**Background**

Many people who sew at home tire of opening scissors after every snip, or have thumbs too stiff for finger loops. We want spring-loaded sewing snips for thread, cloth, felt and paper. They are a mid-priced household article, to be made at 500,000 a year.

**Goals**

- Squeezed in either hand, without finger loops, and soft against palm and fingers.
- At least 40 mm of cutting edge, and points that open at least 25 mm.
- A 60 N squeeze at mid-handle gives at least 60 N at the points.
- They open fully by themselves. Closing them empty takes no more than 8 N at mid-handle.
- Open, they measure no more than 95 mm across the handles.
- The thumb of the squeezing hand locks them shut, with the points crossed, and frees them with no more than 10 N.

**Constraints**

- Closed, they fit a sewing-box pocket of 180 x 55 x 17 mm. Mass is 70 g at most.
- Hard cuts take 60 N at mid-handle. Shut, the snips bear a 150 N squeeze there. They also bear 40 N pulling the handles apart, 30 N of thumb on the lock at either end of its movement, and being let go from shut.
- Use is indoors, dry, with sometimes damp hands. The edges must not rust and should stay sharp for years.
- We make household cutting tools and mould our own plastics. Nobody at assembly can set the cut by hand. If a wire spring is coiled, our winder can make only one diameter along its length.

The designer's answer:

**Force at the points**

The points are the hardest place to get force, so they decide the layout. Old thread snips have a bow at the back and blades at the front, with the hand between. In a 180 mm pocket the hand sits about 70 mm from the bow, and a 60 N squeeze leaves 60 x 70 / 180 = 23 N at the points. That fails by more than half. Halves that cross at a pivot do better. I put the points 54 mm ahead of it and the handle ends 106 mm behind, 160 mm in all. The hand's centre lies about 70 mm back, between the lock and the handle ends. That gives 60 x 70 / 54 = 78 N, or about 70 N after the return spring and friction take their share.

The throat is the hard case for strength. The edge starts about 10 mm from the pivot, where 60 N at the hand becomes 420 N of cut, and the pivot carries about 480 N.

**Two identical blades that press on each other**

Both halves use the same blade, one turned over, so one blanking die serves a million blades a year. Stainless 420 hardened to about 55 HRC suits damp hands and a lasting edge. The blade is 1.8 mm thick and about 11 mm wide at the root, with one 55 degree bevel and some 44 mm of edge. It is blanked, reamed, hardened and then ground.

Flat blades would part as soon as cloth pushed between them. I grind each inner face to a bow that sets the point 0.2 mm toward the other blade. Closing bends it straight. Taken as a 6 mm wide strip over 46 mm, that needs 3 x 200,000 x 2.9 x 0.19 / 46³, or about 3.4 N, which keeps the edges touching where they cross.

**A pivot nobody has to set**

A rivet is cheap, but 0.05 mm of scatter in its height makes the pivot either loose or stiff, and nobody at assembly can correct it. I use a steel post with a disc spring. The post is 3.92 mm in diameter, in 4 mm reamed holes. Its 3.87 mm shank spans two blades and leaves 0.27 mm for a disc that is 0.45 mm high when free. The disc holds the blades together with about 38 N, and 0.05 mm either way should change that by only a few newtons. A washer and an M2.5 screw clamp hard on the post's end, so tightening doesn't alter the cut. After 0.07 mm more travel the disc is flat and becomes a solid stop.

The thread runs through the whole shank, leaving 7.2 mm² of steel between the blades. At 480 N that is 67 MPa in shear. The post is cold-headed, with a 6 mm hexagon moulded into the upper handle. Its thread is blind, which keeps resin out.

**Opening again**

A torsion spring round the pivot would be out of sight. It needs about 310 N·mm when shut, which takes three turns of 1.3 mm wire, about 5.2 mm high with its ends. Over the disc and washer, and with both halves equally thick, that leaves 0.4 mm for a cover at the 17 mm limit. I put a compression spring between the handles instead.

Its place sets its stroke. At 70 mm from the pivot it would have to stretch from 9 to 47 mm. At 40.3 mm it goes from 9 to 30.9 mm. Wire of 0.6 mm wound to 9.2 mm outside, with 8.5 working coils, gives 0.237 N/mm. From a free length of 41.5 mm it pushes with 2.5 N open and 7.7 N shut, at about 860 MPa. It has no guide rod and will bow a little when open. Whether it rubs on the pegs is to be tried, and they must be tapered if it does. As the winder can't narrow its ends, each handle has an 8.3 mm collar that the 8.0 mm bore grips.

When open, the spring leaves 2.5 x 37.5 = 94 N·mm. With oiled steel at a friction of 0.15, the blades' ride takes about 38 x 0.15 x 8 = 46 N·mm and the disc 38 x 0.15 x 2.1 = 12, so the handles should open fully.

A 5.2 mm peg stands inside each end of the spring, and the two pegs meet to end the squeeze. At 150 N they carry 150 x 70 / 40.3 = 260 N on a flat 2.4 mm across, or 58 MPa. At the other end of the stroke, 32 degrees open, a rib on each head meets the end of a recess in the other. The ribs are 4.4 mm high and share about 10 mm² of face at a radius of 6.9 mm. A 40 N pull at 70 mm puts 41 MPa on them.

**Handles moulded round the steel**

Riveted scales would need more pieces and handwork. I mould 30% glass-filled nylon straight round each tang, where two 3 mm holes let the resin through. The plastic stands 0.15 mm back from the blades' inner faces, so steel rides on steel. The mould parts at mid-thickness and pulls along the pivot axis, with 1 degree of draft.

A handle 12.5 mm thick and about 14 mm deep would sink if solid. A slide cores a 3.2 mm channel along its back. Thermoplastic elastomer then fills the channel, passes through three cross holes and covers the back and flanks with a skin of about 1.7 mm. The same grip fits both handles.

**A lock under either thumb**

A wire loop at the handle ends would be simple, but it lies out of reach of the squeezing thumb. I use a sliding acetal button near the pivot, with a dished pad on each face for either hand.

The button is an H: two plates joined by a bridge of 2.7 x 4.2 mm. Catches on its upper side hook 0.5 mm behind rails on the upper handle and keep it captive. Deeper bolts on its lower side stand 2.2 mm clear of the lower handle's shorter rails when the button is back. Sliding it 4.5 mm forward puts them 2.3 mm behind those rails. The spring's force is 7.7 x 40.3 / 24.6 = 12.6 N there, which is light work for acetal. A leaf on the bridge drops its tooth into a notch at each end of the travel. It is 0.6 mm thick. A leaf of 1 mm, thinning to 0.8 mm, would by itself take 5 to 6 N to slide, and unlocking with the handles let go would then need about 13 N, 3 N too much. Bolts and short rails end in slants, so shutting the snips with the button forward pushes it back.

Two slides form the button's channels. Snapping it on should strain the bridge by 4.5%, or 5.6% at the worst moulding tolerance, against about 6% for acetal used once. That margin is thin and needs a test on first mouldings; if bridges crack, the catches must be shallower.

**Assembly**

The post goes through the upper blade, then each handle is moulded round its steel and each grip over its handle. The button snaps on. The lower half goes over the post in the open position, followed by disc, washer and screw from the back. The screw has a locking patch, is tightened to 0.4 Nm and lies about 1.3 mm below the surface. The spring goes in last.

**Check against the brief**

- Either hand, no loops, soft hold: met, with pads on both faces and a soft back and flanks.
- Edge and opening: met, 44 mm and about 29 mm.
- Force at the points: met, about 70 N.
- Opening by itself: met on the sum above; friction to be tested.
- Closing force: 7.7 x 40.3 / 70 = 4.4 N plus about 1 N of friction; met on paper, to be tested.
- Span when open: met, 84 mm.
- Locked points: met; play lets the handles back about 0.3 degrees, and the points stay crossed by about 0.8 mm.
- Lock force: not shown. The 0.6 mm leaf bends nearly four times as easily as the thicker one, so I expect about 1.5 N with the handles squeezed. If they are let go, the spring loads the catches and adds about 7.5 N of drag at a guessed friction of 0.3, so unlocking takes 1.5 + 7.5 = 9 N. A dry, sticky button will be worse and may pass 10 N; to be tested on moulded buttons, dry ones too. Above 10 N, the button needs a slicker acetal. The price of the thin leaf is a fainter click and a button that is easier to nudge forward by accident. That stays open, and the tooth's slope must be settled with it.
- Pocket: met, 160 x 46 x 14.8 mm.
- Mass: about 58 g estimated; to be weighed.
- 60 N cuts: not shown for the post. Its 67 MPa is mean shear alone; bending and the thread's notch have to be worked out. The tang's hold in the resin is to be tested.
- 150 N squeeze: the pegs take it at 58 MPa, against about 100 MPa for moist glass-filled nylon; handle bending is to be tested.
- 40 N pull: open, met at 41 MPa on the ribs. Yield should begin at 55 to 65 N, so this stop won't bear a full-strength pull. Locked, the pull adds 40 x 70 / 24.6 = 114 N on the button, which may spread its plates; to be tested, with thicker plates if they do.
- 30 N on the lock: the forward stop is the smaller, about 1 mm² of catch at 30 MPa if both faces share. The thumb pushes on one, whose catch alone would see about 60 MPa, near acetal's yield. Not shown; the share must be worked out or the catches widened.
- Let go from shut: to be tested. The spring gives up to 5.1 N x 21.9 mm = 112 mJ, and the corner of the thin lug beside the blade may bed in, and would then have to be thicker.
- Rust and edge life: stainless edges meet the first; edge life is to be tested.
- No setting by hand, and a spring of one diameter: met.
- Thread, cloth, felt and paper: trial cuts are still to be made in each.
- Mid-range price at 500,000 a year: not costed; mould cavities and cycle times come first.

design.py (build123d, millimetres) builds the pieces and their assembly, and ends with product, the parts list, where each made piece names the folder of its shop programs. Its other words: bodies: what moves as one, the first standing still; joins: how the copies of a body hold; joints: a tree, each at 0 in the pose drawn; after: joints that move first; holds_by: the pair that keeps a setting, or hand, or load; flexible: thin and springy; stops: copies that meet at the end of a range; followers: pushed along until they touch; springs: their two ends; order: each copy with the way it comes from, and how far; show: about six seconds of the product at work; stands: false if it is held, hung or bolted down; limbs: a latch, tab or flap that bends as part of its piece; yearly: how many are made in a year; spec: the ratings, loads, sizes and flows of such a product.

FILE: design.py
"""Spring-opened sewing snips with a sliding thumb lock.

Each half is drawn shut: pivot on the origin, handle along +x, its back toward +y,
the blade's ride on z = 0. The lower half is turned over about x.
"""
import functools
import math

from build123d import *


OPENING = 32
LIE = -28  # direction of the upper handle
DRAFT = 1
PLAY = 0.2

# Blade. The blank's corners are x, y and radius, from the tip along the spine.
BLADE_T = 1.8
TANG = [(1.5, -5.7, 5), (11, -0.5, 8), (19, 1.3, 2), (19, 17, 3), (11, 17, 4), (-2, 5.4, 2)]  # the tangs ride on each other to 13 behind the pivot
BLANK = [(-56, 0.5, 0.3), (-31, -4, 230), *TANG, (-28, 4, 600)]
EDGE, RUN_OUT, WEDGE = [(-60, -0.4), (-30, 3.2), (-14, 4.4)], (-5, 7), 55
FACET_X, FACET_Z, FACET_SLOPE, FACET_SKEW = -55, 0.2, 10, -40  # thins the tip
BOW, BOW_FROM, BOW_TO = 0.22, -8, -57  # the set: closing bends each blade straight, so the edges press with 3 to 4 N where they cross
PIVOT_HOLE = 4  # reamed
ANCHOR_D, ANCHORS = 3, (11.5, 18.5)  # holes along the neck that the resin fills

# Handle
HALF_T = 6.25
HEAD_R, NECK, INNER_Y = 7.5, 42, 7.5
EDGE_R, NOSE_R, ARMPIT_R, HORN_R, HORN_H = 2, 2.6, 5, 1.2, 0.7
BACK = [(18.5, 22.3), (34, 14), (45, 24), (38.5, 19), (69.5, 27.5), (82.5, 21.5), (104, 12.3)]  # Bezier poles of the back
FLANK = [(16, 15), (32, 11), (44, 11), (40, 10.5), (69, 11), (82, 10.5), (101.5, 10.5)]  # and of the line where its rounding ends
RISE, EDGE_CURVE, BACK_CURVE = (0.7, 0.95), (0.06, 0.15), (0.02, 0.42)  # inner poles of the section, as fractions
LEVELS = 7
WEB_EDGE = [(7, -3.7), (12.5, -1.2), (19, 0.2)]  # behind the head
FIN_EDGE = [(5.5, 7.8), (10.5, 3), (16, 1.5)]  # opposite the other half's web
ROOT_Y = INNER_Y + EDGE_R
ALONG, ACROSS = Vector(1, 0).rotate(Axis.Z, NECK), Vector(0, 1).rotate(Axis.Z, NECK)

# Grip
GRIP_FROM_Y, GRIP_LINE = 10.3, [(64, 11.5), (108, 10.8)]
GRIP_RIM, GRIP_R = 3.7, 2.3
SKIN = 1.7
CHANNELS = [(22, 97, 9.8, 3.2), (36, 43.5, 6.7, 2.8)]  # from, to, floor, width: they core the handle and the spring's seat
KEY_D, KEY_X, KEY_Y, KEY_PITCH, KEYS = 2.5, 58, 13.5, 12, 3  # holes that key the grip

# Pivot. Both blades lie on a steel post. The screw is tightened on its end, which leaves the disc spring 0.07 short of flat.
SET_BACK = 0.15  # of the plastic from the blade's inner face
DISC_D, DISC_HOLE, DISC_T, DISC_H = 8, 4.2, 0.2, 0.27  # DIN 2093 C8: 0.45 high when free, it holds the blades together with 38 N
POST_D, POST_L, POST_LEAD = PIVOT_HOLE - 0.08, 2 * BLADE_T + DISC_H, 0.1
POST_AF, POST_HEAD_H = 6, 2.4  # hexagon head, moulded into the upper handle
TAP_DEPTH, TAP_DRILL, DRILL_DEPTH = 4, 2.05, 4.8
SCREW_D, SCREW_L, SCREW_HEAD_D, SCREW_HEAD_H = 2.5, 4, 5, 2.1  # ISO 7045
WASHER_D, WASHER_HOLE, WASHER_T = 8, 2.7, 0.8  # DIN 9021 M2.5
RIB_R, RIB_H, RIB_FROM, RIB_TO, RIB_PLAY = 6.2, 4.4, 50, 78, 0.3  # opening stop

# Lock. The button is a stiff H that is snapped over the long rails once; only its finger bends in use.
RAIL_Y, RAIL_W, RAIL_Z, GROOVE_Z = 1.5, 2.3, 3.2, 1.6
GROOVE_FROM, GROOVE_TO, SHORT_RAIL_TO, TRACK_TO = 21, 33, 25.8, 34.3
PAD_X, PAD_R, PAD_Z = 34, 6.4, 7.4
DISH_R, DISH_STEP, DISH_DEPTH = 5.1, 0.4, 1
PLATE_Z, PLATE_W, PLATE_TIP, PLATE_CORNER, PLATE_R = 5.2, 6.1, 20.3, 27, 3
TRAVEL, SLIDE_PLAY, CATCH_PLAY = 4.5, 0.15, 0.05
PLATE_UNDER, PAD_UNDER = RAIL_Z + SLIDE_PLAY, 5
PLATE_SLOPE, NOSE_LIFT = 8, 0.4  # lead the short rails in between the plates
BRIDGE_Y, BRIDGE_FROM, BRIDGE_TO, BRIDGE_R = RAIL_Y - SLIDE_PLAY, 29.5, 33.7, 0.4
HEEL_TO = 36  # the plates bear on the long rails to behind the middle of the pads
BARB, BARB_LAND, BARB_RAMP = 0.5, 0.6, 30  # of the catches behind the long rails
CATCH_Y, CATCH_Z = RAIL_Y + RAIL_W + CATCH_PLAY, RAIL_Z - BARB
BOLT_GRIP, BOLT_TO, BOLT_LEAD = 2.3, 32.8, 0.8  # the bolts hook the short rails, and bear the thumb on the floor beside them
BOLT_FROM, BOLT_Z = SHORT_RAIL_TO - BOLT_GRIP + TRAVEL, GROOVE_Z + SLIDE_PLAY
CAM, RAIL_CAM, RAIL_LEAD = 35, 1.2, 0.4  # bolts and short rails end in slants: shutting the tool pushes a forward button back
FINGER_T, FINGER_TIP_T, FINGER_Z, FINGER_GAP = 0.6, 0.6, 2.5, 0.35  # detent spring; its tip passes under the handle's web
DETENT_X, DETENT_H, DETENT_RAMP = 23.5, 0.55, 35  # its tooth drops into a notch at each end of the travel

# Spring
SEAT_Y, SEAT_Z, SEAT_FROM, SEAT_TO = 4.5, 4.6, 35, 45.4
PEG_X, PEG_D, PEG_R = 40.3, 5.2, 1.4  # the two pegs meet inside the spring and end the stroke
WIRE, COILS = 0.6, 8.5
SPRING_D = 9.2  # wound straight and of one diameter
FREE_LENGTH = 41.5
COLLAR_D, COLLAR_H = SPRING_D - 2 * WIRE + 0.3, 1.5  # the closed end coils are sprung over it and grip
SEAT = Vector(PEG_X, SEAT_Y).rotate(Axis.Z, OPENING / 2)
FITTED_LENGTH = round(2 * SEAT.Y, 1)

UP, DOWN = (0, 0, 1), (0, 0, -1)
STANDING = (Align.CENTER, Align.CENTER, Align.MIN)


def slope(degrees):
    return math.tan(math.radians(degrees))


def cutting_edge():
    with BuildLine() as line:
        edge = ThreePointArc(*EDGE)
        TangentArc(edge @ 1, RUN_OUT, tangent=edge % 1)
    return line.wire()


def facet_plane():
    return Plane(Pos(FACET_X, 0, FACET_Z) * Rot(Z=FACET_SKEW) * Rot(Y=-FACET_SLOPE))


@functools.cache
def make_blade():
    reach = 25
    with BuildPart() as blade:
        with BuildSketch() as blank:
            Polygon(*[corner[:2] for corner in BLANK], align=None)
            for x, y, radius in BLANK:
                fillet(blank.vertices().sort_by_distance((x, y, 0))[0], radius)
            Circle(PIVOT_HOLE / 2, mode=Mode.SUBTRACT)
            with Locations([ALONG * s for s in ANCHORS]):
                Circle(ANCHOR_D / 2, mode=Mode.SUBTRACT)
        extrude(amount=BLADE_T, both=True)
        with BuildSketch(Plane.XZ):  # the inner face is ground hollow along the blade, and flat on ride and tang
            with BuildLine():
                bow = TangentArc((BOW_FROM, 0), (BOW_TO, -BOW), tangent=(-1, 0))
                Polyline(bow @ 1, (BOW_TO, -BLADE_T), (reach, -BLADE_T), (reach, 0), bow @ 0)
            make_face()
        extrude(amount=reach, both=True, mode=Mode.SUBTRACT)
        edge = cutting_edge()
        with BuildSketch(Plane(edge @ 0, x_dir=(edge % 0).cross(Vector(UP)), z_dir=-(edge % 0))):  # bevel
            rise = Vector(2 * BLADE_T, 0).rotate(Axis.Z, WEDGE)
            Polygon(-rise, rise, (-rise.X, rise.Y), align=None)
        sweep(path=edge, mode=Mode.SUBTRACT)
        split(bisect_by=facet_plane(), keep=Keep.BOTTOM)
    return blade.part


def on_neck(offset, y):
    """The point at height y on a line along the neck, offset from the pivot."""
    return ACROSS * offset + ALONG * ((y - ACROSS.Y * offset) / ALONG.Y)


def levels():
    """Height, edge rounding and back rounding as fractions, from the parting up to the flank."""
    for k in range(LEVELS):
        t = k / (LEVELS - 1)
        yield [3 * t * (1 - t) * (a * (1 - t) + b * t) + t**3 for a, b in (RISE, EDGE_CURVE, BACK_CURVE)]


def back_line(crown, sunk=0):
    return Bezier([Vector(p) + (Vector(q) - Vector(p)) * crown - (0, sunk) for p, q in zip(BACK, FLANK)])


def contour(inset, crown, head):
    """The handle's outline at one level, with the round head or with the short nose."""
    r, inner = HEAD_R - inset, INNER_Y + inset
    with BuildLine() as line:
        back = back_line(crown)
        peak = on_neck(r, (back @ 0).Y + HORN_H)
        horn = Bezier(peak - ALONG * HORN_R, peak, back @ 0 - (back % 0) * HORN_R, back @ 0)
        heel, bulge = Vector((back @ 1).X - 0.5, inner), ((back @ 1).Y - inner) / 2
        Bezier(back @ 1, back @ 1 + (back % 1) * bulge, heel + (bulge, 0), heel)
        if head:
            armpit = CenterArc(on_neck(-HEAD_R - ARMPIT_R, INNER_Y - ARMPIT_R), ARMPIT_R + inset, 90, NECK)
            nose = ThreePointArc(ACROSS * -r, ALONG * -r, ACROSS * r)
            Line(heel, armpit @ 0)
            Line(armpit @ 1, nose @ 0)
        else:
            nose = CenterArc(on_neck(HEAD_R - NOSE_R, INNER_Y + NOSE_R), NOSE_R - inset, 270, NECK - 180)
            Line(heel, nose @ 0)
        Line(nose @ 1, horn @ 0)
    return Face(line.wire())


@functools.cache
def handle_form():
    """Handle and grip as one smooth body; the head lies on the blade's side only."""
    with BuildPart() as form:
        for side in (1, -1):
            loft([Pos(Z=side * HALF_T * z) * contour(EDGE_R * e, crown, side > 0) for z, e, crown in levels()])
    return form.part


def channels(top):
    with BuildPart() as channel:
        for start, end, floor, width in CHANNELS:
            with BuildSketch(Plane.XZ.offset(-floor)), Locations(((start + end) / 2, 0)):
                RectangleRounded(end - start, width, 1)
            extrude(amount=floor - top, taper=-DRAFT)
    return channel.part


@functools.cache
def grip_room(beyond=30):
    """What the handle gives up to the grip: all behind the white rim but a spine of U section."""
    with BuildPart() as spine:
        for z, _, crown in levels():
            with BuildSketch(Plane.XY.offset((HALF_T - SKIN) * z)):
                with BuildLine():
                    top = back_line(crown, SKIN * (1 - crown / 2))
                    Polyline(top @ 0, (0, (top @ 0).Y), (0, 0), ((top @ 1).X, 0), top @ 1)
                make_face()
        loft()
        with Locations([(KEY_X + k * KEY_PITCH, KEY_Y) for k in range(KEYS)]):
            Hole(KEY_D / 2)
    with BuildPart() as room:
        with BuildSketch() as plan:
            with BuildLine():
                line = ThreePointArc(on_neck(HEAD_R - GRIP_RIM, GRIP_FROM_Y), *GRIP_LINE)
                Polyline(line @ 1, ((line @ 1).X, beyond), on_neck(HEAD_R - GRIP_RIM, beyond), line @ 0)
            make_face()
            fillet(plan.vertices().sort_by(Axis.X)[0], GRIP_R)
        extrude(amount=HALF_T + 1, dir=UP, taper=-DRAFT)
        add(spine.part, mode=Mode.SUBTRACT)
        mirror(about=Plane.XY)
        add(channels(beyond - 1))
    return room.part


def sector(inside, outside, start, end):
    with BuildLine() as line:
        a, b = (CenterArc((0, 0), r, start, end - start) for r in (inside, outside))
        Line(a @ 0, b @ 0)
        Line(a @ 1, b @ 1)
    return Face(line.wire())


def rib_plan():
    return sector(RIB_R, HEAD_R + NOSE_R, RIB_FROM, RIB_TO)


def fin_plan():
    with BuildSketch() as plan:
        with BuildLine():
            edge = ThreePointArc(*FIN_EDGE)
            Polyline(edge @ 1, (GROOVE_FROM, RAIL_Y), (GROOVE_FROM, ROOT_Y), ((edge @ 0).X, ROOT_Y), edge @ 0)
        make_face()
    return plan.sketch


@functools.cache
def hollows(upper):
    """What is sunk into the head's inner face: set-back, recess for the other half's rib, and the lower blade's pivot hole."""
    with BuildPart() as hollow:
        with BuildSketch():
            Circle(HEAD_R + 2 * PLAY)
            Polygon((0, 0), (0, -HEAD_R), (GROOVE_FROM, -HEAD_R), (GROOVE_FROM, RAIL_Y), FIN_EDGE[-1], FIN_EDGE[0], align=None)
            add([fin_plan(), rib_plan()], mode=Mode.SUBTRACT)
        extrude(amount=SET_BACK)
        extrude(sector(PIVOT_HOLE, HEAD_R + 2, -RIB_TO - OPENING, 5 - RIB_FROM), RIB_H + RIB_PLAY, dir=UP, taper=DRAFT)
        with BuildSketch(Plane.XY.offset(BLADE_T - PLAY)):  # the recess is open to the blade's edge, and narrower beyond it
            Circle(RIB_R - RIB_PLAY)
        extrude(amount=HALF_T, taper=-DRAFT, mode=Mode.SUBTRACT)
        if not upper:
            Cylinder(PIVOT_HOLE / 2, BLADE_T / 2, align=STANDING)
    return hollow.part


def lock_track(upper):
    """Groove, rail, spring seat and peg on the handle's inner side, alike on both faces."""
    start, hook = GROOVE_FROM - 1, RAIL_Y + RAIL_W
    with BuildPart() as track:
        with BuildSketch():  # floor of the groove
            Polygon((start, RAIL_Y), (TRACK_TO, RAIL_Y), (TRACK_TO, SEAT_Y), (PEG_X, SEAT_Y), (PEG_X, ROOT_Y), (start, ROOT_Y), align=None)
        extrude(amount=GROOVE_Z, taper=DRAFT)
        with BuildSketch():  # rail
            end = [(TRACK_TO, RAIL_Y), (TRACK_TO, hook)] if upper else [
                (SHORT_RAIL_TO - RAIL_CAM, RAIL_Y), (SHORT_RAIL_TO, RAIL_Y + RAIL_CAM / slope(CAM)),
                (SHORT_RAIL_TO, hook - RAIL_LEAD * slope(CAM)), (SHORT_RAIL_TO - RAIL_LEAD, hook)]
            Polygon((start, RAIL_Y), *end, (start, hook), align=None)
        extrude(amount=RAIL_Z, taper=DRAFT)
        with BuildSketch():  # seat; on the upper handle it reaches forward and stops the button
            front = GROOVE_TO if upper else SEAT_FROM
            Polygon((front, SEAT_Y), (SEAT_TO, SEAT_Y), (SEAT_TO, ROOT_Y), (front, ROOT_Y), align=None)
        extrude(amount=SEAT_Z, taper=DRAFT)
        mirror(about=Plane.XY)
        with BuildSketch() as peg:
            for diameter, top in ((PEG_D, 0), (COLLAR_D, SEAT_Y - COLLAR_H)):
                with Locations((PEG_X, top)):
                    Rectangle(diameter / 2, SEAT_Y + 1.5 - top, align=Align.MIN)
            fillet(peg.vertices().group_by(Axis.Y)[0].sort_by(Axis.X)[-1], PEG_R)
            fillet(peg.vertices().group_by(Axis.X)[-1].sort_by(Axis.Y)[0], WIRE)
        revolve(axis=Axis((PEG_X, 0, 0), (0, 1, 0)))
    return track.part


@functools.cache
def handle_blank(upper):
    """A handle before the room for its tang and its grip is taken out."""
    with BuildPart() as handle:
        add([handle_form(), lock_track(upper)])
        with BuildSketch():  # web
            with BuildLine():
                edge = ThreePointArc(*WEB_EDGE)
                Polyline(edge @ 1, (GROOVE_FROM, (edge @ 1).Y), (GROOVE_FROM, ROOT_Y), (HEAD_R, ROOT_Y), edge @ 0 + ACROSS, edge @ 0)
            make_face()
        extrude(amount=RAIL_Z, dir=UP, taper=DRAFT)
        extrude(fin_plan(), RAIL_Z, dir=DOWN, taper=DRAFT)
        extrude(rib_plan(), RIB_H, dir=DOWN, taper=DRAFT)
        if upper:
            with BuildSketch(), Locations([(x, RAIL_Y + DETENT_H + CATCH_PLAY) for x in (DETENT_X, DETENT_X - TRAVEL)]):  # detent notches
                Polygon((0, 0), (-1.5, -1.5 * slope(DETENT_RAMP)), (1.5, -1.5 * slope(DETENT_RAMP)), align=None)
            extrude(amount=-RAIL_Z, mode=Mode.SUBTRACT)
        else:
            with BuildSketch(Plane.XY.offset(BLADE_T / 2)):  # counterbore down to the steel, for the disc spring, washer and screw head
                Circle(DISC_D / 2 + PLAY)
            extrude(amount=HALF_T, taper=-DRAFT, mode=Mode.SUBTRACT)
        add(hollows(upper), mode=Mode.SUBTRACT)
    return handle.part


def inserts(upper):
    """The steel that a handle is moulded round."""
    return [make_blade(), make_pivot_post()] if upper else [make_blade()]


def finished_handle(upper):
    with BuildPart() as handle:
        add(handle_blank(upper))
        add([grip_room(), *inserts(upper)], mode=Mode.SUBTRACT)
        if upper:  # the post's head keeps the resin out of the pivot
            Cylinder(PIVOT_HOLE / 2, BLADE_T + POST_HEAD_H, align=STANDING, mode=Mode.SUBTRACT)
    return handle.part


def make_upper_handle():
    return finished_handle(True)


def make_lower_handle():
    return finished_handle(False)


def make_grip():
    with BuildPart() as grip:
        add(handle_blank(True))
        add(grip_room(), mode=Mode.INTERSECT)
    return grip.part


def button_gap(reach=20):
    """The room between the button's plates: it clears the rails in front and the spring behind."""
    wide, nose = PAD_R + 2, GROOVE_FROM + 2
    with BuildPart() as gap:
        for x, lift in ((BRIDGE_FROM - reach, NOSE_LIFT), (GROOVE_FROM, NOSE_LIFT), (nose, 0), (BRIDGE_FROM, 0), (GROOVE_TO, 0)):
            z = PLATE_UNDER + lift + slope(DRAFT / 2) * abs(BRIDGE_FROM - x)
            side = [(wide, z), (-RAIL_Y - 1, z), (-wide, z + (wide - RAIL_Y - 1) * slope(PLATE_SLOPE))]
            with BuildSketch(Plane.YZ.offset(x)):
                Polygon(*side, *[(y, -z) for y, z in reversed(side)], align=None)
        loft(ruled=True)
        with BuildSketch(Plane.YZ.offset(GROOVE_TO)):
            Rectangle(2 * wide + 1, 2 * PAD_UNDER)
        extrude(amount=reach, taper=-DRAFT / 2)
    return gap.part


def button_runners():
    """What stands between the plates, above the middle: bridge, heel, catch and bolt, drafted both ways from the bridge's front."""
    section, top = Plane.YZ.offset(BRIDGE_FROM), PAD_UNDER + 0.5
    with BuildSketch(section) as bridge:
        Rectangle(2 * BRIDGE_Y, 2 * top)
        with Locations((0, PLATE_UNDER)):
            Rectangle(2 * BRIDGE_Y + 2, top - PLATE_UNDER, align=(Align.CENTER, Align.MIN))
        fillet([v for v in bridge.vertices() if abs(v.X) < RAIL_Y and 0 < v.Y < PAD_UNDER], BRIDGE_R)
    with BuildSketch(section) as heel:
        Polygon((RAIL_Y, PLATE_UNDER), (CATCH_Y, PLATE_UNDER), (CATCH_Y, top), (RAIL_Y, top), align=None)
    with BuildSketch(section) as catch:
        land = CATCH_Y + BARB_LAND
        Polygon((CATCH_Y, CATCH_Z), (land, CATCH_Z), (land + 1.5, CATCH_Z + 1.5 * slope(BARB_RAMP)), (CATCH_Y, top), align=None)
    with BuildSketch(section) as bolt:
        Polygon((-CATCH_Y, BOLT_Z), (-CATCH_Y, top), (-PLATE_W, top), (-PLATE_W, BOLT_Z + BOLT_LEAD), (BOLT_LEAD - PLATE_W, BOLT_Z), align=None)
    with BuildPart() as runners:
        extrude(bolt.sketch, BRIDGE_FROM - BOLT_FROM, dir=(-1, 0, 0), taper=DRAFT / 2)
        split(bisect_by=Plane((BOLT_FROM, -CATCH_Y - RAIL_LEAD, 0), z_dir=(1, slope(CAM), 0)))
        extrude(catch.sketch, BRIDGE_FROM - GROOVE_FROM - TRAVEL, dir=(-1, 0, 0), taper=DRAFT / 2)
        for runner, end in ((bridge, BRIDGE_TO), (heel, HEEL_TO), (catch, GROOVE_TO), (bolt, BOLT_TO)):
            extrude(runner.sketch, end - BRIDGE_FROM, dir=(1, 0, 0), taper=DRAFT / 2)
        split(bisect_by=Plane.XY)
    return runners.part


def finger_face():
    """The finger's side toward the upper handle, from its root over the tooth to its tip."""
    face, crest = RAIL_Y - 0.1, RAIL_Y + DETENT_H
    flank = (crest - face) / slope(DETENT_RAMP)
    return [(BRIDGE_FROM, BRIDGE_Y), (DETENT_X + flank, face), (DETENT_X, crest), (DETENT_X - flank, face)]


def detent_finger():
    """A tapered leaf that runs forward from the bridge."""
    (tip, face), clear = finger_face()[-1], GROOVE_FROM + TRAVEL + FINGER_GAP
    with BuildPart() as finger:
        with BuildSketch():
            Polygon(*finger_face(), (tip, face - FINGER_TIP_T), (BRIDGE_FROM, BRIDGE_Y - FINGER_T), align=None)
        extrude(amount=FINGER_Z, both=True)
        with BuildSketch(Plane.XZ):
            Polygon((BRIDGE_FROM, FINGER_Z), (clear, -FINGER_GAP), (tip, -FINGER_GAP - 0.05), (tip, 0.1 - FINGER_Z), (BRIDGE_FROM, -FINGER_Z), align=None)
        extrude(amount=-CATCH_Y, mode=Mode.INTERSECT)
    return finger.part


def make_button():
    with BuildPart() as channel:
        add(button_gap())
        add(button_runners(), mode=Mode.SUBTRACT)
    with BuildPart() as button:
        with BuildSketch(Plane.XY.offset(PLATE_Z)) as plate:
            Polygon((PLATE_TIP, 0), (PLATE_CORNER, -PLATE_W), (PAD_X, -PLATE_W), (PAD_X, PLATE_W), (PLATE_CORNER, PLATE_W), align=None)
            fillet(plate.vertices().sort_by(Axis.X)[:3], PLATE_R)
        extrude(amount=-PLATE_Z, taper=-DRAFT)
        fillet(button.edges().group_by(Axis.Z)[-1], 0.5)
        with BuildSketch(Plane.XZ) as pad:  # dished thumb pad with a rim
            with BuildLine():
                rim = Polyline((PAD_X, PAD_Z - DISH_DEPTH), (PAD_X, RAIL_Z), (PAD_X + PAD_R, RAIL_Z), (PAD_X + PAD_R - 0.1, PAD_Z),
                               (PAD_X + DISH_R + 0.3, PAD_Z), (PAD_X + DISH_R, PAD_Z - DISH_STEP))
                TangentArc(rim @ 0, rim @ 1, tangent=(1, 0))
            make_face()
            fillet(pad.vertices().group_by(Axis.Y)[-1], 0.5)
        revolve(axis=Axis((PAD_X, 0, 0), UP))
        add(channel.part, mode=Mode.SUBTRACT)
        mirror(about=Plane.XY)
        add(detent_finger())
    return button.part


def make_spring():
    with BuildPart() as spring:
        Cylinder(SPRING_D / 2, FITTED_LENGTH, align=STANDING)
        Hole(SPRING_D / 2 - WIRE)
    return spring.part

@functools.cache
def make_pivot_post():
    end = BLADE_T - POST_L
    with BuildPart() as post:
        with BuildSketch(Plane.XY.offset(BLADE_T)):
            RegularPolygon(POST_AF / 2, 6, major_radius=False)
        extrude(amount=POST_HEAD_H)
        with Locations((0, 0, end)):
            Cylinder(POST_D / 2, POST_L, align=STANDING)
        chamfer(post.edges().group_by(Axis.Z)[0], POST_LEAD)
        with BuildSketch(Plane.XZ), Locations((0, end)):  # blind thread, so no resin gets in
            Polygon((0, 0), (SCREW_D / 2, 0), (SCREW_D / 2, TAP_DEPTH), (TAP_DRILL / 2, TAP_DEPTH), (TAP_DRILL / 2, DRILL_DEPTH),
                    (0, DRILL_DEPTH + 0.3 * TAP_DRILL), align=None)
        revolve(axis=Axis.Z, mode=Mode.SUBTRACT)
    return post.part


def make_pivot_screw():
    with BuildPart() as screw:
        with BuildSketch(Plane.XZ) as section:
            Polygon((0, -SCREW_L), (SCREW_D / 2 - 0.3, -SCREW_L), (SCREW_D / 2, 0.3 - SCREW_L), (SCREW_D / 2, 0), (SCREW_HEAD_D / 2, 0),
                    (SCREW_HEAD_D / 2, SCREW_HEAD_H), (0, SCREW_HEAD_H), align=None)
            fillet(section.vertices().group_by(Axis.Y)[-1].sort_by(Axis.X)[-1], 1)
        revolve(axis=Axis.Z)
        with BuildSketch(Plane.XY.offset(SCREW_HEAD_H)):  # cross recess
            Rectangle(SCREW_D, 0.7)
            Rectangle(0.7, SCREW_D)
        extrude(amount=-1.5, mode=Mode.SUBTRACT)
    return screw.part


def make_flat_washer():
    with BuildPart() as washer:
        Cylinder(WASHER_D / 2, WASHER_T, align=STANDING)
        Hole(WASHER_HOLE / 2)
    return washer.part


def make_disc_spring():
    with BuildPart() as disc:
        with BuildSketch(Plane.XZ):
            Polygon((DISC_HOLE / 2, 0), (DISC_D / 2, DISC_H - DISC_T), (DISC_D / 2, DISC_H), (DISC_HOLE / 2, DISC_T), align=None)
        revolve(axis=Axis.Z)
    return disc.part


def at(place, *point):
    return list((place * Pos(*point)).position)


def way(place, *direction):
    return list(Vector(at(place, *direction)) - place.position)


UPPER = Pos(Z=PAD_Z) * Rot(Z=LIE)
MIDDLE = UPPER * Rot(Z=-OPENING / 2)
LOWER = UPPER * Rot(Z=-OPENING) * Rot(X=180)

if __name__ == "__main__":
    blade, grip = make_blade(), make_grip()
    assembly = Compound(children=[
        UPPER * blade,  # Blade-1
        UPPER * make_pivot_post(),  # Pivot post-1
        UPPER * make_upper_handle(),  # Upper handle-1
        UPPER * grip,  # Grip-1
        UPPER * make_button(),  # Button-1
        LOWER * blade,  # Blade-2
        LOWER * make_lower_handle(),  # Lower handle-1
        LOWER * grip,  # Grip-2
        LOWER * Pos(Z=BLADE_T) * make_disc_spring(),  # Disc spring-1
        LOWER * Pos(Z=BLADE_T + DISC_H) * make_flat_washer(),  # Flat washer-1
        LOWER * Pos(Z=BLADE_T + DISC_H + WASHER_T) * make_pivot_screw(),  # Pivot screw-1
        MIDDLE * Pos(SEAT.X, FITTED_LENGTH / 2) * Rot(X=90) * make_spring(),  # Spring-1
    ])

product = {
    "name": "Spring-opened sewing snips",
    "yearly": 500000,
    "pieces": {
        "Blade": {"folder": "blade", "material": "stainless steel 420", "finish": "stainless steel"},
        "Upper handle": {"folder": "upper_handle", "material": "PA6-GF30", "finish": "#ececea plastic"},
        "Lower handle": {"folder": "lower_handle", "material": "PA6-GF30", "finish": "#ececea plastic"},
        "Grip": {"folder": "grip", "material": "TPE", "finish": "#787b7a plastic"},  # a grade that bonds to nylon
        "Button": {"folder": "button", "material": "acetal (POM)", "finish": "#dc7614 plastic"},
        "Spring": {"folder": "spring", "material": "spring steel", "finish": "blackened steel"},
        "Pivot post": {"folder": "pivot_post", "material": "cold-heading steel C10C", "finish": "zinc steel",
                       "threads": [{"male": False, "d": SCREW_D, "pitch": 0.45, "from": [0, 0, BLADE_T - POST_L], "to": [0, 0, BLADE_T - POST_L + TAP_DEPTH]}]},
        "Pivot screw": {"bought": f"ISO7045 M{SCREW_D}x{SCREW_L}"},  # with a locking patch, tightened to 0.4 Nm
        "Disc spring": {"bought": f"disc spring DIN 2093 C, {DISC_D} x {DISC_HOLE} x {DISC_T}, 0.45 high when free, 39 N",
                        "material": "spring steel", "finish": "blackened steel", "grams": 0.06, "flexible": True},
        "Flat washer": {"bought": "large washer DIN 9021 M2.5, 8 x 0.8, zinc steel", "material": "mild steel", "finish": "zinc steel", "grams": 0.28},
    },
    "bodies": {
        "upper half": ["Blade-1", "Pivot post-1", "Upper handle-1", "Grip-1", "Pivot screw-1", "Flat washer-1", "Disc spring-1"],
        "lower half": ["Blade-2", "Lower handle-1", "Grip-2"],
        "button": ["Button-1"],
    },
    "joins": [
        ["Upper handle-1", "Blade-1", "overmould"], ["Upper handle-1", "Pivot post-1", "overmould"], ["Grip-1", "Upper handle-1", "overmould"],
        ["Lower handle-1", "Blade-2", "overmould"], ["Grip-2", "Lower handle-1", "overmould"],
        ["Button-1", "Upper handle-1", "snap"],  # captive on the long rails, but free to slide along them
    ],
    "joints": [
        {"name": "cut", "type": "hinge", "on": "upper half", "moves": "lower half", "at": at(UPPER, 0, 0), "axis": UP, "range": [0, OPENING]},
        {"name": "lock", "type": "slide", "on": "upper half", "moves": "button", "at": at(UPPER, BRIDGE_FROM, 0), "axis": way(UPPER, -1, 0),
         "range": [0, TRAVEL], "after": {"cut": OPENING}, "holds_by": ["Button-1", "Upper handle-1"]},
    ],
    "stops": [
        {"joint": "cut", "at": 0, "between": ["Lower handle-1", "Upper handle-1"]},
        {"joint": "cut", "at": OPENING, "between": ["Lower handle-1", "Upper handle-1"]},  # the pegs
        {"joint": "lock", "at": 0, "between": ["Button-1", "Upper handle-1"]},
        {"joint": "lock", "at": TRAVEL, "between": ["Button-1", "Upper handle-1"]},
    ],
    "limbs": [
        {"name": "finger", "of": "Button-1", "box": [[DETENT_X - 1, 0, -FINGER_Z], [BRIDGE_FROM - 0.1, RAIL_Y + 1, FINGER_Z]],
         "at": at(UPPER, BRIDGE_FROM, BRIDGE_Y - FINGER_T / 2), "axis": UP, "range": [0, 6]},
    ],
    "followers": [{"joint": "finger", "between": ["Button-1", "Upper handle-1"], "toward": -1}],
    "springs": [{"copy": "Spring-1", "from": ["upper half", at(UPPER, PEG_X, SEAT_Y)], "to": ["lower half", at(LOWER, PEG_X, SEAT_Y)]}],
    "order": [
        {"put": ["Blade-1"]},
        {"put": ["Pivot post-1"], "from": UP, "travel": 10},
        {"put": ["Upper handle-1"], "from": UP, "travel": 15},  # handles and grips are moulded in place
        {"put": ["Grip-1"], "from": way(UPPER, 0, 1), "travel": 15},
        {"put": ["Button-1"], "from": way(UPPER, 0, -1), "travel": 15},
        {"group": "lower half", "steps": [
            {"put": ["Blade-2"]},
            {"put": ["Lower handle-1"], "from": DOWN, "travel": 15},
            {"put": ["Grip-2"], "from": way(LOWER, 0, 1), "travel": 15}]},
        {"put": ["@lower half"], "from": DOWN, "travel": 20},
        {"put": ["Disc spring-1"], "from": DOWN, "travel": 10},
        {"put": ["Flat washer-1"], "from": DOWN, "travel": 10},
        {"put": ["Pivot screw-1"], "from": DOWN, "travel": 15},
        {"put": ["Spring-1"], "from": way(MIDDLE, 1, 0), "travel": 20},  # squeezed short, then pressed onto both collars
    ],
    "show": [
        {"move": {"cut": OPENING}, "seconds": 0.7},
        {"move": {"cut": 0}, "seconds": 0.6},
        {"move": {"cut": OPENING}, "seconds": 0.7},
        {"move": {"lock": TRAVEL}, "seconds": 1},
        {"move": {"lock": TRAVEL}, "seconds": 1},
        {"move": {"lock": 0}, "seconds": 1},
        {"move": {"cut": 0}, "seconds": 0.8},
    ],
    "stands": False,
    "spec": {"loads": [{"joint": "cut", "newtons": 150}, {"joint": "lock", "newtons": 30}]},  # a full squeeze, and a hard push of the thumb
}
